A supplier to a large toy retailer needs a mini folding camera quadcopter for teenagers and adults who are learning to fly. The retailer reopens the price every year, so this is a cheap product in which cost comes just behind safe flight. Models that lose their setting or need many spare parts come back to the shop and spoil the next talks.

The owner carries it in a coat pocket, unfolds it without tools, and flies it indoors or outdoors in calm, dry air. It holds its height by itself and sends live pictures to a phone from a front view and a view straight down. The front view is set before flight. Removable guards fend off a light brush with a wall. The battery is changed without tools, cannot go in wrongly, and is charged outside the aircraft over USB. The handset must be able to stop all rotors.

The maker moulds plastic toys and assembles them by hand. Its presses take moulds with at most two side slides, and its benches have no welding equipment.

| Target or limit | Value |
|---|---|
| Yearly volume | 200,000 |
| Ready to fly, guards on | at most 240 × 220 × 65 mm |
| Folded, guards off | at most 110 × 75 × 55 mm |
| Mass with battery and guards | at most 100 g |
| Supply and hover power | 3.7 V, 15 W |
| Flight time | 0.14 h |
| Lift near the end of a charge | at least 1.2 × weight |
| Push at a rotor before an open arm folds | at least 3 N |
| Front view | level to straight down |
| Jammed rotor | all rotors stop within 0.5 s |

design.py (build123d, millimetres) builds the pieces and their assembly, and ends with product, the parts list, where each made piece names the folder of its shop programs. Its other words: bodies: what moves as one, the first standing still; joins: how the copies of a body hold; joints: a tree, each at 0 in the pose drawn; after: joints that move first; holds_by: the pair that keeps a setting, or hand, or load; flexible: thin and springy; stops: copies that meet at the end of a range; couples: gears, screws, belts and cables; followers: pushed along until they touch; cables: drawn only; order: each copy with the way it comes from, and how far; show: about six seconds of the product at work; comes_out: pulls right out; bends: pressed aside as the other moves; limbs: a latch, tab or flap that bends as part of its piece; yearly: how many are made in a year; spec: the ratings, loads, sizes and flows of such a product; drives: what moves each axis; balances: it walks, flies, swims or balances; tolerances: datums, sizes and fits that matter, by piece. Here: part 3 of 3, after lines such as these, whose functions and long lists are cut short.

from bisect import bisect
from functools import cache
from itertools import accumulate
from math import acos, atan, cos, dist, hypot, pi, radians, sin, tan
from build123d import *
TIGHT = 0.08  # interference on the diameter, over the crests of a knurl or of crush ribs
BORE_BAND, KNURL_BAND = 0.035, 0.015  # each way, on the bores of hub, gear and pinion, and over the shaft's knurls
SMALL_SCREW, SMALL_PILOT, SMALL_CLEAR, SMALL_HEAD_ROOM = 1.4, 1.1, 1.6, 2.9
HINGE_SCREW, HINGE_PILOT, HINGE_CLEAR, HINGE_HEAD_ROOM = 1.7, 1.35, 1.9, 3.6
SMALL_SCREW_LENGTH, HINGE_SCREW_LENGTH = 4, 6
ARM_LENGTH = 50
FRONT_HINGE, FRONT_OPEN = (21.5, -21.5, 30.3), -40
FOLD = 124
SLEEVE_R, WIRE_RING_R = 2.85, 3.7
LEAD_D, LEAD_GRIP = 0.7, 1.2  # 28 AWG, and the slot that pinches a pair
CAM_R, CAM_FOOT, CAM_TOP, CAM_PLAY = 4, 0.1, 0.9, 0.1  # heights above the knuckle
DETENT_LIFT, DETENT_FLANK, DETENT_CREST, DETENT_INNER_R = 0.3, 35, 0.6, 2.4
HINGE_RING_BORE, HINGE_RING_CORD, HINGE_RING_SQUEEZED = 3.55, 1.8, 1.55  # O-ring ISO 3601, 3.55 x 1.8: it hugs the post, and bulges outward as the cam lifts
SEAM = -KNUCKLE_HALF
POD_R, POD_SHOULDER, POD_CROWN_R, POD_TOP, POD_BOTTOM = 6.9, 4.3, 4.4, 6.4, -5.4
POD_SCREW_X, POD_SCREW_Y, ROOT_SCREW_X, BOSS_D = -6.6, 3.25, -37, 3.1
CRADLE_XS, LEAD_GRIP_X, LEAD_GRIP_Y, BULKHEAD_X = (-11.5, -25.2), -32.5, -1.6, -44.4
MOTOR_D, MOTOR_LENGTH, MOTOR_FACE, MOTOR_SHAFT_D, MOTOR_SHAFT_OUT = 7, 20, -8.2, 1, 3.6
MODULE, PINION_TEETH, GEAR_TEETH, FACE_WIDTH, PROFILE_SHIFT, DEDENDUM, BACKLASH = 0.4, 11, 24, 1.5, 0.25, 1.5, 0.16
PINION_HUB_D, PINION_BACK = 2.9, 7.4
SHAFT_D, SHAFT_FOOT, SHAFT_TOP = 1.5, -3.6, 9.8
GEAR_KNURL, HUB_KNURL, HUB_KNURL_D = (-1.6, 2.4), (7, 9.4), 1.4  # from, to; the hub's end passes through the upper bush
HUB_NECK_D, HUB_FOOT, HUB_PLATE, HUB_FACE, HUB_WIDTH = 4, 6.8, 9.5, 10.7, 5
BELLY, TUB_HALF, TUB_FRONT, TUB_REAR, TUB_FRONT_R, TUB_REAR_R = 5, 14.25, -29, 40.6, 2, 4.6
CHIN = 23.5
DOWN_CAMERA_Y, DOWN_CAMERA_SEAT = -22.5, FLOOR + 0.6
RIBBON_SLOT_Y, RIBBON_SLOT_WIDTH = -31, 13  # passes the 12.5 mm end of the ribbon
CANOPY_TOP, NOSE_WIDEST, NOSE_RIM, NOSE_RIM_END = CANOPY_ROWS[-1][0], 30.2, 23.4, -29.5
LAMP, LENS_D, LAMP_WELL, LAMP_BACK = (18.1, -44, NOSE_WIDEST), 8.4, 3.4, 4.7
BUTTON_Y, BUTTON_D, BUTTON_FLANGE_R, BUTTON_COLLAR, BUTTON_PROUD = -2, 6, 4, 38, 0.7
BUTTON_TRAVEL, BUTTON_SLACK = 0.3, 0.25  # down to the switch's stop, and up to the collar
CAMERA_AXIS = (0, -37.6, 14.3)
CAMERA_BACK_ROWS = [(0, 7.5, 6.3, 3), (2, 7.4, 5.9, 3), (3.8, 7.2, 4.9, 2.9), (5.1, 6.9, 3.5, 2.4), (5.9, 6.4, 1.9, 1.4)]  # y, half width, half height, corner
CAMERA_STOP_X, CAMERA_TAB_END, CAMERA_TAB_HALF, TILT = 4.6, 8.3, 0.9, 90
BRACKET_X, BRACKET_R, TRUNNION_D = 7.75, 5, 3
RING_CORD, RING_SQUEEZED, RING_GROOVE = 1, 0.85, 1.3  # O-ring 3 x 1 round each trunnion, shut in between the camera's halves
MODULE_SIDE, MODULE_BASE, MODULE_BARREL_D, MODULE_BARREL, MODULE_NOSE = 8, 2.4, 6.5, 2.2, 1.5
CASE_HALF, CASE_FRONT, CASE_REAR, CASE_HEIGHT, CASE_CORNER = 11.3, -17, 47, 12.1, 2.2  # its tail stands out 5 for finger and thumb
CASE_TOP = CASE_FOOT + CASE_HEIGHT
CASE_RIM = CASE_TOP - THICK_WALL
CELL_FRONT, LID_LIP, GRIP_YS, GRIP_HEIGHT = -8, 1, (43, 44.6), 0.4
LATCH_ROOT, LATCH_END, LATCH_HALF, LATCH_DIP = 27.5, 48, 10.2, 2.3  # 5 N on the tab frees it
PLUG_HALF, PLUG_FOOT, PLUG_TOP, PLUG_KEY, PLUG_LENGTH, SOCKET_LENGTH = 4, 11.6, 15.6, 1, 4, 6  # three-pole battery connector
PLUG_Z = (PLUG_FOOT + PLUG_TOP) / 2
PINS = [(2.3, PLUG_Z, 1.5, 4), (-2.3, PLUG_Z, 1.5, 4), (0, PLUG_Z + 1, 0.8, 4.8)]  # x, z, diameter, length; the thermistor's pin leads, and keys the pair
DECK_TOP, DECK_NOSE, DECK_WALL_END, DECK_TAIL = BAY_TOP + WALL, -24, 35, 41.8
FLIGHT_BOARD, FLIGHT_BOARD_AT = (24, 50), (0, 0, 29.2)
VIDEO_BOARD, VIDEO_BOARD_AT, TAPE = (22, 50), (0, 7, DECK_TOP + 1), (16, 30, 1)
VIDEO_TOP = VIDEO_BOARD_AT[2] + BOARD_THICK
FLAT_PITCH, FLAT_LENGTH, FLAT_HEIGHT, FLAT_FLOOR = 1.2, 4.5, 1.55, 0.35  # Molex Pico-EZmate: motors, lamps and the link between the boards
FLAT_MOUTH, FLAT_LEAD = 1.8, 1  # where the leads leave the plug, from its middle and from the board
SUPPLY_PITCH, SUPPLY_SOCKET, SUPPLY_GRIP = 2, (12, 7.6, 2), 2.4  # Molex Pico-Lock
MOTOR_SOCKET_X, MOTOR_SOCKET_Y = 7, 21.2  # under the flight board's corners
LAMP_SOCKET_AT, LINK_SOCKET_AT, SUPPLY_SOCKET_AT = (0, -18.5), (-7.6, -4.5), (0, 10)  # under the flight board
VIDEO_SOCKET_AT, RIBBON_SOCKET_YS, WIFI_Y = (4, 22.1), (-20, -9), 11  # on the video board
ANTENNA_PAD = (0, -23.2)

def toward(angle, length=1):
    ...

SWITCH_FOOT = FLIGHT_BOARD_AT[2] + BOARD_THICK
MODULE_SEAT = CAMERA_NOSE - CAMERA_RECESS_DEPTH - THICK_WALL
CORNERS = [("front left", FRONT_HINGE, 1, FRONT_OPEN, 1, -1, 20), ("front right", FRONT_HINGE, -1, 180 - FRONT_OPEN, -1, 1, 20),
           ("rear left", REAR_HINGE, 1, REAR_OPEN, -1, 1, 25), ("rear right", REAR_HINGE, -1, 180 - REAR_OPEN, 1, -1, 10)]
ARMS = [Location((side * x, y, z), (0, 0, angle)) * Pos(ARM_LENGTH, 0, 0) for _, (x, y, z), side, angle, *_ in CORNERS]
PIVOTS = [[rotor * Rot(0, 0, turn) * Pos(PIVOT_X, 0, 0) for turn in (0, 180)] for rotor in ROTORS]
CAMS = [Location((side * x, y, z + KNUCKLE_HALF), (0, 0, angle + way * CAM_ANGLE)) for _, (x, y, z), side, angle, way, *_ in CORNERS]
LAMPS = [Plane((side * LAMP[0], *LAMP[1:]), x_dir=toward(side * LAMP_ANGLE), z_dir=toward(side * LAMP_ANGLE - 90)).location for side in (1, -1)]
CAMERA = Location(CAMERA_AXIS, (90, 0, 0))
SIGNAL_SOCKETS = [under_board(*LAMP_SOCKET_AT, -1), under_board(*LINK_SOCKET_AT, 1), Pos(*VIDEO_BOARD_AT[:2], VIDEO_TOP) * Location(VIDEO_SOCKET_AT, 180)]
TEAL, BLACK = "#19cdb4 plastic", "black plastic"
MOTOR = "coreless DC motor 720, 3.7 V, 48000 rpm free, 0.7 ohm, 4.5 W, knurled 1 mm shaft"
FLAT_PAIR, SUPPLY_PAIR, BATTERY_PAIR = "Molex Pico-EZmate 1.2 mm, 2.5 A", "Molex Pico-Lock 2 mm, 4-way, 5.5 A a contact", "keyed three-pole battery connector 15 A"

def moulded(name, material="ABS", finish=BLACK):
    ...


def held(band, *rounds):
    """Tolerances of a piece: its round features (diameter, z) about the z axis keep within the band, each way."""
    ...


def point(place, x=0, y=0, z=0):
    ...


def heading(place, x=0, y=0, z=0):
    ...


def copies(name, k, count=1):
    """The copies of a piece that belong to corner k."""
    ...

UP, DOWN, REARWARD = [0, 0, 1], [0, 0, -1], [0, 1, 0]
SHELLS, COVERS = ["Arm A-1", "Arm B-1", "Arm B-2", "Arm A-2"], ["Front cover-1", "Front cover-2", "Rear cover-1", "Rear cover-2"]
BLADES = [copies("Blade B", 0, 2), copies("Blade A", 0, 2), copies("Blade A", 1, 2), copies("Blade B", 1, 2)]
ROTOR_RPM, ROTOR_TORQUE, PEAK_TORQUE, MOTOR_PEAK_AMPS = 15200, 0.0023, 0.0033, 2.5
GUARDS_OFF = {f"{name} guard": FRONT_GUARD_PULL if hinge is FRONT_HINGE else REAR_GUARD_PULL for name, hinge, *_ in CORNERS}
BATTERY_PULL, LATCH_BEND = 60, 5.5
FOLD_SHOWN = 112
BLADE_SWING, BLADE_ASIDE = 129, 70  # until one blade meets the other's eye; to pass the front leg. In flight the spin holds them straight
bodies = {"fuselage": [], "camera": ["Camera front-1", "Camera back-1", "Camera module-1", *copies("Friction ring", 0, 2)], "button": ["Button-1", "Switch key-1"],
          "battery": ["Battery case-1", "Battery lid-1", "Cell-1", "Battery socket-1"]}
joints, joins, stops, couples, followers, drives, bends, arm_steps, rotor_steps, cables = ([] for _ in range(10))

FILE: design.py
for k, (name, hinge, side, angle, way, spin, blade_angle) in enumerate(CORNERS):
    arm, shell, cover, front = ARMS[k], SHELLS[k], COVERS[k], hinge is FRONT_HINGE
    (can,), (motor,), (pinion,), (gear,), (shaft,), (hub,), (cap,), (guard,), (cam,), (socket,), (plug,) = (
        copies(piece, k) for piece in ("Motor can", "Motor rotor", "Pinion", "Rotor gear", "Rotor shaft", "Hub", "Hub cap", "Guard", "Detent cam", "Motor socket", "Motor plug"))
    bushes, outward = copies("Bush", k, 2), heading(arm, 1)
    bodies |= {f"{name} arm": [shell, cover, can, *bushes, *copies("Cover screw", k, 3)], f"{name} guard": [guard], f"{name} cam": [cam],
               f"{name} rotor": [shaft, gear, hub, cap, *copies("Blade screw", k, 2)], f"{name} motor": [motor, pinion],
               f"{name} blade 1": BLADES[k][:1], f"{name} blade 2": BLADES[k][1:]}
    # the cover's screws clamp the motor between the crush ribs of both halves, and a spot of glue keeps it from turning
    joins += [[bushes[0], shell, "press"], [bushes[1], cover, "press"], [can, shell, "press"], [pinion, motor, "press"], [gear, shaft, "press"], [hub, shaft, "press"],
              [socket, "Flight board-1", "solder"], [plug, socket, "press"]]
    # the guards come off, the blades are laid along the arm, and the rear arms fold first
    first = {**GUARDS_OFF, f"{name} rotor": -spin * blade_angle}
    if front:
        rear = CORNERS[k + 2]
        first |= {f"{rear[0]} rotor": -rear[5] * rear[6], f"{rear[0]} fold": FOLD}
    else:
        first[f"{name} blade 1"] = -way * BLADE_ASIDE
    joints += [
        {"name": f"{name} fold", "type": "hinge", "on": "fuselage", "moves": f"{name} arm", "at": point(arm, -ARM_LENGTH), "axis": [0, 0, way],
         "range": [0, FOLD], "after": first, "holds_by": [cam, shell]},
        {"name": f"{name} cam", "type": "slide", "on": "fuselage", "moves": f"{name} cam", "at": point(CAMS[k], z=CAM_TOP), "axis": UP, "range": [0, DETENT_LIFT]},
        {"name": f"{name} rotor", "type": "hinge", "on": f"{name} arm", "moves": f"{name} rotor", "at": point(arm), "axis": [0, 0, spin]},
        {"name": f"{name} motor", "type": "hinge", "on": f"{name} arm", "moves": f"{name} motor", "at": point(arm, MOTOR_FACE), "axis": heading(arm, spin)},
        {"name": f"{name} guard", "type": "slide", "on": f"{name} arm", "moves": f"{name} guard", "at": point(arm, POD_R, 0, SEAM + 1), "axis": outward,
         "range": [0, GUARDS_OFF[f"{name} guard"]], "comes_out": True, "holds_by": [guard, shell]},
        *[{"name": f"{name} blade {n + 1}", "type": "hinge", "on": f"{name} rotor", "moves": f"{name} blade {n + 1}", "at": point(pivot, z=HUB_FACE + 1), "axis": UP,
           "range": [-BLADE_SWING, BLADE_SWING], "holds_by": "load"}
          for n, pivot in enumerate(PIVOTS[k])]]
    stops += [{"joint": f"{name} fold", "at": end, "between": [shell, "Lower body-1"]} for end in (0, FOLD)]
    stops.append({"joint": f"{name} guard", "at": 0, "between": [guard, shell]})
    couples.append({"follows": f"{name} motor", "drive": f"{name} rotor", "ratio": GEAR_TEETH / PINION_TEETH, "between": [pinion, gear]})
    followers.append({"joint": f"{name} cam", "between": [cam, shell], "toward": -1})
    drives.append({"joint": f"{name} rotor", "by": [can, motor], "rated": ROTOR_TORQUE, "peak": PEAK_TORQUE, "speed": ROTOR_RPM * 6})
    bends.append([guard, shell])
    arm_steps += [
        {"group": f"{name} shaft", "steps": [{"put": [shaft]}, {"put": [gear], "from": DOWN, "travel": 10}]},
        {"group": f"{name} motor", "steps": [{"put": [can, motor]}, {"put": [pinion], "from": outward, "travel": 6}]},
        {"group": f"{name} cover", "steps": [{"put": [cover]}, {"put": [bushes[1]], "from": UP, "travel": 6}]},
        {"group": f"{name} arm", "steps": [{"put": [shell]}, {"put": [bushes[0]], "from": DOWN, "travel": 12}, {"put": [f"@{name} shaft"], "from": DOWN, "travel": 18},
                                           {"put": [f"@{name} motor"], "from": DOWN, "travel": 12}, {"put": [f"@{name} cover"], "from": DOWN, "travel": 8},
                                           {"put": copies("Cover screw", k, 3), "from": DOWN, "travel": 10}]},
        {"put": copies("Hinge ring", k), "from": DOWN, "travel": 12}, {"put": [cam], "from": DOWN, "travel": 12}, {"put": [f"@{name} arm"], "from": DOWN, "travel": 45},
        {"put": [plug], "from": DOWN, "travel": 25}]
    rotor_steps += [
        {"group": f"{name} rotor", "steps": [{"put": [hub]}, {"put": BLADES[k], "from": UP, "travel": 6}, {"put": [cap], "from": UP, "travel": 5},
                                             {"put": copies("Blade screw", k, 2), "from": UP, "travel": 8}]},
        {"put": [f"@{name} rotor"], "from": UP, "travel": 12}, {"put": [guard], "from": outward, "travel": 80}]

    # motor leads: pinched in the grip, round the knuckle's sleeve, in through the window, and by a loop that pays out 7 mm to their plug
    end, colours = -1 if front else 1, ("red", "blue") if spin < 0 else ("black", "white")
    for n, colour in enumerate(colours):
        z, beside, x_plug = SEAM + 0.55 + 0.75 * n, LEAD_GRIP_Y + (n - 0.5) * LEAD_D, MOTOR_SOCKET_X + (n - 0.5) * FLAT_PITCH
        in_arm = [(MOTOR_FACE - MOTOR_LENGTH, beside, -0.6, 180), (LEAD_GRIP_X, beside, -1, 180), (ROOT_SCREW_X, -2.2 - 0.4 * (1 - n), z + 0.7, 180),
                  *[(BULKHEAD_X + x, beside, SEAM + 0.45, 180) for x in (1.2, -0.8)],
                  *[(*tuple(toward(turn, (SLEEVE_R + WIRE_RING_R) / 2) - Vector(ARM_LENGTH, 0))[:2], z, turn - 90) for turn in (-55, -85)]]
        height = hinge[2] + z
        if front:
            in_body = [((14.8, -23.8, height + 0.2), (-1, -0.1, 0)), ((11.9, -27.4, height), (0, -1, 0)), ((11.9, -30.5, height - 0.6), (0, -1, 0)),
                       ((9 + 0.3 * n, -33.3, height - 0.6), (-1, 0, 0)), ((x_plug - 0.7 * n, -30.5, height - 0.3), REARWARD)]
        else:
            in_body = [((16, 26.2, height + 0.1), (-1, 0, 0.1)), ((13.1 + 0.75 * n, 26.2, 9.2), UP), ((13.2 + 0.75 * n, 27, 15), (0, 0.3, 1)),
                       ((12.8 + 0.75 * n, 32, 23), (-0.2, 0.3, 1)), ((x_plug + 1.5, 31, 28 + 0.7 * n), (-0.7, -0.7, 0.2))]
        cables.append({"d": LEAD_D, "finish": f"{colour} plastic", "through": [
            *[[f"{name} arm", point(arm, x, way * y, height), heading(arm, *toward(way * turn))] for x, y, height, turn in in_arm],
            *[["fuselage", [side * x, y, height], [side * dx, dy, dz]] for (x, y, height), (dx, dy, dz) in in_body],
            ["fuselage", [side * x_plug, end * (MOTOR_SOCKET_Y + FLAT_MOUTH), FLIGHT_BOARD_AT[2] - FLAT_LEAD], [0, -end, 0]]]})


def flat_lead(socket, n):
    """Where lead n of four enters its plug."""
    return ["fuselage", point(socket, (n - 1.5) * FLAT_PITCH, -FLAT_MOUTH, FLAT_LEAD), heading(socket, y=1)]


# Supply: one 3.7 V cell (4.2 V full, 15 A), through its protection circuit, the 15 A battery connector and two 24 AWG leads and 5.5 A contacts a pole;
# 4 A in hover, 7.5 A at full throttle, 10.6 A with all four motors at their limit.
#   cell rail: four motors, each on a low-side CSD16301Q2 (5 A) with a flyback diode, a 25 milliohm shunt, a 2.5 A plug and a pair of 28 AWG leads;
#     at 2.5 A a comparator ends the PWM pulse, and after 0.3 s at that limit the controller takes the rotor as jammed and stops all four
#   switched cell rail, 0.6 A, latched by the button: the regulator, both headlights (12 mA each, one plug) and, by the four-lead link, the video board
#   3.0 V, 60 mA: microcontroller, gyro, barometer, radio, comparators and status light, all on the flight board
#   4 V, 0.4 A, from a step-up converter on the video board that works down to 2 V: 3.3 V for the Wi-Fi module, and 2.8 and 1.5 V for both cameras,
#     each on a ribbon 6 wide that is drawn by its thickness
# The stop key of the handset, and the button, switch all four gates off.
# The battery is charged outside the aircraft, by a USB lead with the same keyed plug, which reads the thermistor on the third pole.
for (x, z, *_), colour, d in zip(PINS, ("red", "black", "white"), (1.2, 1.2, 0.6)):
    cables.append({"d": d, "finish": f"{colour} plastic", "through": [["battery", [x, CASE_FRONT + SOCKET_LENGTH, z], REARWARD], ["battery", [x, CELL_FRONT, z], REARWARD]]})
for side, colour, lamp in zip((1, -1), ("red", "black"), LAMPS):
    for n in (0, 1):  # long enough to be plugged in with the shells apart
        x = PINS[0][0] + 1.05 * (n - 0.5)
        loop = [((x, CASE_FRONT - PLUG_LENGTH, PLUG_Z), (0, -1, 0)), ((x + 0.4, -24.4, 17), (0.3, 0, 1)), ((x + 2.3, -24.4, 21.2), (0.2, 0, 1)), ((x + 2.4, -20.8, 24.8), REARWARD),
                ((x + 2.2, -7, 25), REARWARD), (((n + 0.5) * SUPPLY_PITCH, SUPPLY_SOCKET_AT[1] - SUPPLY_SOCKET[1] / 2 - SUPPLY_GRIP, FLIGHT_BOARD_AT[2] - SUPPLY_SOCKET[2] / 2), REARWARD)]
        cables.append({"d": 1, "finish": f"{colour} plastic", "through": [["fuselage", [side * at[0], *at[1:]], [side * way[0], *way[1:]]] for at, way in loop]})
        cables.append({"d": 0.6, "finish": ("red plastic", "black plastic")[n], "through": [
            ["fuselage", point(lamp, side * (1.25 - 2.5 * n), 0, -LAMP_BACK - 5.4), heading(lamp, z=-1)], ["fuselage", [side * (4.6 - 1.6 * n), -29.5 - n, 29.8], [-side * 0.7, 0.7, -0.2]],
            flat_lead(SIGNAL_SOCKETS[0], 1.5 - side * (1.5 - n))]})
for n, colour in enumerate(("red", "black", "yellow", "green")):  # the link runs aft over the video board and turns back into its socket
    x, video = (n - 1.5) * FLAT_PITCH, flat_lead(SIGNAL_SOCKETS[2], 3 - n)
    _, start, _ = flat_lead(SIGNAL_SOCKETS[1], n)
    loop = [(start, REARWARD), ([LINK_SOCKET_AT[0] + x - 1, 8, 26.4], REARWARD), ([x - 2.5, 19, 26.4], [0.8, 1, 0]),
            ([VIDEO_SOCKET_AT[0] + x, 32, 26.6], REARWARD), ([VIDEO_SOCKET_AT[0] + x, 34.4, 24.3], DOWN), ([VIDEO_SOCKET_AT[0] + x, 32, VIDEO_TOP + FLAT_LEAD], [0, -1, 0])]
    cables.append({"d": 0.6, "finish": f"{colour} plastic", "through": [*[["fuselage", *spot] for spot in loop], video]})
DOWN_SOCKET, FRONT_SOCKET = ([0, VIDEO_BOARD_AT[1] + y - 3, VIDEO_TOP + 0.3] for y in RIBBON_SOCKET_YS)
MODULE_BACK = MODULE_BARREL + MODULE_BASE
cables += [
    {"d": 0.2, "finish": "orange plastic", "through": [["camera", point(CAMERA, z=MODULE_SEAT - MODULE_BACK), REARWARD], ["camera", point(CAMERA, z=-CAMERA_BACK_ROWS[-1][0] - 0.3), REARWARD],
                                                       ["fuselage", [0, RIBBON_SLOT_Y, CHIN], UP], ["fuselage", [0, TUB_FRONT + 2, CHIN + 3], REARWARD],
                                                       ["fuselage", [0, DOWN_SOCKET[1] + 3, VIDEO_TOP + 3], REARWARD], ["fuselage", FRONT_SOCKET, [0, 1, -0.3]]]},
    {"d": 0.2, "finish": "orange plastic", "through": [["fuselage", [0, DOWN_CAMERA_Y - 3.5, DOWN_CAMERA_SEAT + MODULE_BACK], UP], ["fuselage", [0, DOWN_CAMERA_Y - 3.5, DECK_TOP - 1], UP],
                                                       ["fuselage", DOWN_SOCKET, REARWARD]]},
    # two quarter-wave antennas with free ends, half a wavelength apart and crossed: the receiver's runs into the nose, and the Wi-Fi's, on a U.FL plug, across the tail
    {"d": 0.6, "finish": "white plastic", "through": [["fuselage", [*ANTENNA_PAD, SWITCH_FOOT], UP], ["fuselage", [0, -26.5, 33.3], [0, -1, 0]], ["fuselage", [0, -40, 33], [0, -1, -0.1]],
                                                      ["fuselage", [0, -44, 29], DOWN], ["fuselage", [0, -44, 25.5], DOWN]]},
    {"d": 0.8, "finish": "grey plastic", "through": [["fuselage", [-4.5, VIDEO_BOARD_AT[1] + WIFI_Y + 5.5, VIDEO_TOP + 2.4], REARWARD], ["fuselage", [-4.5, 30, 24.2], [0, 1, 0.4]],
                                                     ["fuselage", [-4.5, 33, 29], UP], ["fuselage", [-0.5, 31.5, 33], [1, -0.1, 0]], ["fuselage", [12, 28.5, 33], [1, -0.4, 0]]]}]

product = {
    "name": "Mini folding camera quadcopter",
    "yearly": 200000,
    "pieces": {
        **moulded("Canopy", finish=TEAL), **moulded("Lower body"), **moulded("Deck"), **moulded("Grille"), **moulded("Button", finish=TEAL),
        **moulded("Lens", "PC", "white plastic"), **moulded("Camera front"), **moulded("Camera back"), **moulded("Cheek"),
        **moulded("Battery case"), **moulded("Battery lid"), **moulded("Arm A"), **moulded("Arm B"), **moulded("Front cover"), **moulded("Rear cover"),
        **moulded("Pinion", "acetal (POM)", "white plastic"), **moulded("Rotor gear", "PA6", "white plastic"), **moulded("Detent cam", "acetal (POM)"),
        **moulded("Hub", "acetal (POM)"), **moulded("Hub cap"), **moulded("Blade A", "PP"), **moulded("Blade B", "PP"),
        "Guard": {"folder": "guard", "material": "PP", "finish": BLACK, "flexible": True},  # its clip springs open by the depth of the barbs
        "Rotor shaft": {"folder": "rotor_shaft", "material": "stainless steel 304", "finish": "stainless steel"},
        "Flight board": {"folder": "flight_board", "material": "FR4", "finish": "green"},
        "Video board": {"folder": "video_board", "material": "FR4", "finish": "black"},
        "Barometer foam": {"folder": "barometer_foam", "material": "foam", "finish": "dark grey foam"},
        "Foam tape": {"folder": "foam_tape", "material": "foam", "finish": "black foam"},
        "Warning label": {"bought": "printed self-adhesive polycarbonate label 18 x 28, 'Warning: keep fingers, eyes and hair away from turning rotors'", "finish": "yellow plastic", "material": "PC", "grams": 0.06},
        "Motor can": {"bought": MOTOR, "finish": "nickel", "material": "steel", "grams": 2.8},
        "Motor rotor": {"bought": MOTOR, "finish": "steel", "material": "steel", "grams": 0.6},
        "Bush": {"bought": "sintered bronze bush 1.5 x 3 x 2", "finish": "bronze", "material": "sintered bronze", "grams": 0.07},
        "Friction ring": {"bought": f"ORING {TRUNNION_D}x{RING_CORD}"},
        "Hinge ring": {"bought": f"ORING {HINGE_RING_BORE}x{HINGE_RING_CORD}"},
        "LED": {"bought": "LED 3", "finish": "clear"},
        "Switch": {"bought": "tactile switch 5.1 x 5.1, 1.6 N, 50 mA", "finish": "steel", "grams": 0.08},
        "Switch key": {"bought": "tactile switch 5.1 x 5.1, 1.6 N, 50 mA", "finish": "brass", "grams": 0.02},
        "Camera module": {"bought": "camera module 8 x 8, 720p, 2.8 V, with 24-way ribbon", "finish": "dark grey plastic", "grams": 0.4},
        "Cell": {"bought": "lithium polymer cell 902040, 3.7 V 600 mAh 25C, with protection circuit and thermistor", "finish": "aluminium", "grams": 14},
        **{name: {"bought": bought, "finish": "white plastic", "material": "PA6", "grams": grams} for name, bought, grams in (
            ("Battery socket", f"{BATTERY_PAIR}, socket", 0.35), ("Battery plug", f"{BATTERY_PAIR}, plug", 0.3),
            ("Supply socket", f"{SUPPLY_PAIR}, socket", 0.2), ("Supply plug", f"{SUPPLY_PAIR}, plug", 0.13),
            ("Motor socket", f"{FLAT_PAIR}, 2-way socket", 0.03), ("Motor plug", f"{FLAT_PAIR}, 2-way plug", 0.02),
            ("Signal socket", f"{FLAT_PAIR}, 4-way socket", 0.05), ("Signal plug", f"{FLAT_PAIR}, 4-way plug", 0.03))},
        **{name: {"bought": f"TAPPING {SMALL_SCREW}x{SMALL_SCREW_LENGTH}"} for name in ("Cover screw", "Blade screw", "Board screw", "Deck screw")},
        "Hinge screw": {"bought": f"TAPPING {HINGE_SCREW}x{HINGE_SCREW_LENGTH}"},
    },
    "tolerances": {"Hub": held(BORE_BAND, (HUB_KNURL_D - TIGHT, sum(HUB_KNURL) / 2)), "Rotor gear": held(BORE_BAND, (SHAFT_D, sum(GEAR_KNURL) / 2)),
                   "Pinion": held(BORE_BAND, (MOTOR_SHAFT_D - TIGHT, PINION_BACK - 1)),
                   "Rotor shaft": held(KNURL_BAND, (HUB_KNURL_D, sum(HUB_KNURL) / 2), (SHAFT_D + TIGHT, sum(GEAR_KNURL) / 2))},
    "bodies": bodies,
    "joins": [*joins, ["Grille-1", "Canopy-1", "glue"], *[[f"Lens-{n}", "Canopy-1", "glue"] for n in (1, 2)], *[[f"LED-{n}", "Canopy-1", "glue"] for n in (1, 2)],
              ["Switch-1", "Flight board-1", "solder"], ["Barometer foam-1", "Flight board-1", "glue"], ["Foam tape-1", "Deck-1", "glue"], ["Video board-1", "Foam tape-1", "glue"],
              ["Camera back-1", "Camera front-1", "glue"], ["Camera module-1", "Camera front-1", "glue"], ["Camera module-2", "Lower body-1", "glue"], ["Warning label-1", "Lower body-1", "glue"],
              *[[f"Cheek-{n}", "Lower body-1", "glue"] for n in (1, 2)], ["Supply socket-1", "Flight board-1", "solder"], ["Supply plug-1", "Supply socket-1", "press"],
              *[[f"Signal socket-{n}", f"{board} board-1", "solder"] for n, board in enumerate(("Flight", "Flight", "Video"), 1)],
              *[[f"Signal plug-{n}", f"Signal socket-{n}", "press"] for n in (1, 2, 3)],
              ["Battery lid-1", "Battery case-1", "glue"],  # solvent cement on the rim and the lips
              ["Cell-1", "Battery case-1", "glue"]],  # by double-sided tape
    "joints": [*joints,
               {"name": "camera tilt", "type": "hinge", "on": "fuselage", "moves": "camera", "at": CAMERA_AXIS, "axis": [1, 0, 0], "range": [0, TILT], "holds_by": ["Friction ring-1", "Cheek-1"]},
               {"name": "button", "type": "slide", "on": "fuselage", "moves": "button", "at": [0, BUTTON_Y, CANOPY_TOP - 1], "axis": DOWN, "range": [-BUTTON_SLACK, BUTTON_TRAVEL], "holds_by": ["Switch key-1", "Switch-1"]},
               {"name": "battery", "type": "slide", "on": "fuselage", "moves": "battery", "at": [0, 10, PLUG_Z], "axis": REARWARD, "range": [0, BATTERY_PULL], "comes_out": True,
                "after": {"battery latch": LATCH_BEND}, "holds_by": ["Battery lid-1", "Deck-1"]}],
    "stops": [*stops, {"joint": "camera tilt", "at": 0, "between": ["Camera front-1", "Lower body-1"]}, {"joint": "camera tilt", "at": TILT, "between": ["Camera back-1", "Lower body-1"]},
              {"joint": "button", "at": -BUTTON_SLACK, "between": ["Button-1", "Canopy-1"]}, {"joint": "button", "at": BUTTON_TRAVEL, "between": ["Switch key-1", "Switch-1"]},
              {"joint": "battery", "at": 0, "between": ["Battery case-1", "Lower body-1"]}],
    "couples": couples,
    "followers": followers,
    "drives": drives,

    "limbs": [{"name": "battery latch", "of": "Battery lid-1", "box": [[-LATCH_HALF - 0.1, LATCH_ROOT, CASE_RIM - 0.3], [LATCH_HALF + 0.1, LATCH_END + 1, CASE_TOP + 2]],
                       "at": [0, LATCH_ROOT, (CASE_TOP + CASE_RIM) / 2], "axis": [-1, 0, 0], "range": [0, LATCH_BEND]}],
    "bends": bends,
    "balances": True,
    "cables": cables,
    "order": [
        {"put": ["Canopy-1"]}, {"put": ["Grille-1"], "from": UP, "travel": 8},
        *[{"put": [f"Lens-{n + 1}"], "from": heading(lamp, z=1), "travel": 10} for n, lamp in enumerate(LAMPS)],
        *[{"put": [f"LED-{n + 1}"], "path": [heading(lamp, z=-4.5), [0, 0, -30]]} for n, lamp in enumerate(LAMPS)],
        {"put": ["Button-1"], "from": DOWN, "travel": 40},
        {"group": "flight board", "steps": [{"put": ["Flight board-1"]}, {"put": ["Switch-1", "Switch key-1"], "from": UP, "travel": 5}, {"put": ["Barometer foam-1"], "from": UP, "travel": 5},
                                            {"put": [*copies("Motor socket", 0, 4), *copies("Signal socket", 0, 2), "Supply socket-1"], "from": DOWN, "travel": 5}]},
        {"put": ["@flight board"], "from": DOWN, "travel": 35}, {"put": copies("Board screw", 0, 4), "from": DOWN, "travel": 32},
        {"put": ["Signal plug-1"], "from": DOWN, "travel": 25},
        *arm_steps,
        {"group": "camera", "steps": [{"put": ["Camera front-1"]}, {"put": ["Camera module-1"], "from": REARWARD, "travel": 12},
                                      {"put": copies("Friction ring", 0, 2), "from": REARWARD, "travel": 6}, {"put": ["Camera back-1"], "from": REARWARD, "travel": 6}]},
        {"group": "video board", "steps": [{"put": ["Video board-1"]}, {"put": ["Signal socket-3"], "from": UP, "travel": 5}, {"put": ["Signal plug-3"], "from": UP, "travel": 5}]},
        {"group": "deck", "steps": [{"put": ["Deck-1"]}, {"put": ["Foam tape-1"], "from": UP, "travel": 5}, {"put": ["@video board"], "from": UP, "travel": 5}]},
        {"group": "lower body", "steps": [{"put": ["Lower body-1"]}, {"put": ["Warning label-1"], "from": DOWN, "travel": 5}, {"put": ["Camera module-2"], "from": UP, "travel": 32}, {"put": ["Battery plug-1"], "from": UP, "travel": 25},
                                          {"put": ["@deck"], "from": UP, "travel": 32}, {"put": copies("Deck screw", 0, 2), "from": UP, "travel": 22}, {"put": ["@camera"], "from": [0, -1, 0], "travel": 20},
                                          {"put": ["Cheek-1"], "from": [1, 0, 0], "travel": 12}, {"put": ["Cheek-2"], "from": [-1, 0, 0], "travel": 12}]},
        # link and supply are plugged in while the shells lie apart; the hinge screws then close them and squeeze the rings
        {"put": ["Signal plug-2"], "from": DOWN, "travel": 25}, {"put": ["Supply plug-1"], "path": [[0, -5.5, 0], [0, 0, -25]]},
        {"put": ["@lower body"], "from": DOWN, "travel": 40}, {"put": copies("Hinge screw", 0, 4), "from": DOWN, "travel": 10},
        *rotor_steps,
        {"group": "battery", "steps": [{"put": ["Battery case-1"]}, {"put": ["Cell-1", "Battery socket-1"], "from": UP, "travel": 14}, {"put": ["Battery lid-1"], "from": UP, "travel": 6}]},
        {"put": ["@battery"], "from": REARWARD, "travel": 70}],
    "show": [{"light": True, "seconds": 0.5},
             {"move": {f"{name} rotor": 1080 for name, *_ in CORNERS}, "seconds": 1.5, "steady": True},
             {"move": {"camera tilt": 60, **{f"{name} rotor": 2160 for name, *_ in CORNERS}}, "seconds": 1.5, "steady": True},
             {"move": {"camera tilt": 0, **{f"{name} rotor": 2880 - spin * blades for name, *_, spin, blades in CORNERS}}, "seconds": 1},
             {"move": GUARDS_OFF, "seconds": 0.7},
             {"move": {joint: to for name, *_, way, _, _ in CORNERS[2:] for joint, to in ((f"{name} fold", FOLD_SHOWN), (f"{name} blade 1", -way * BLADE_ASIDE))}, "seconds": 0.8},
             {"move": {**{f"{name} fold": FOLD_SHOWN for name, *_ in CORNERS[:2]}, **{f"{name} blade 1": 0 for name, *_ in CORNERS[2:]}}, "seconds": 0.8}],
    "spec": {"grams": 76, "volts": 3.7, "watts": 15, "run_hours": 0.14},
}
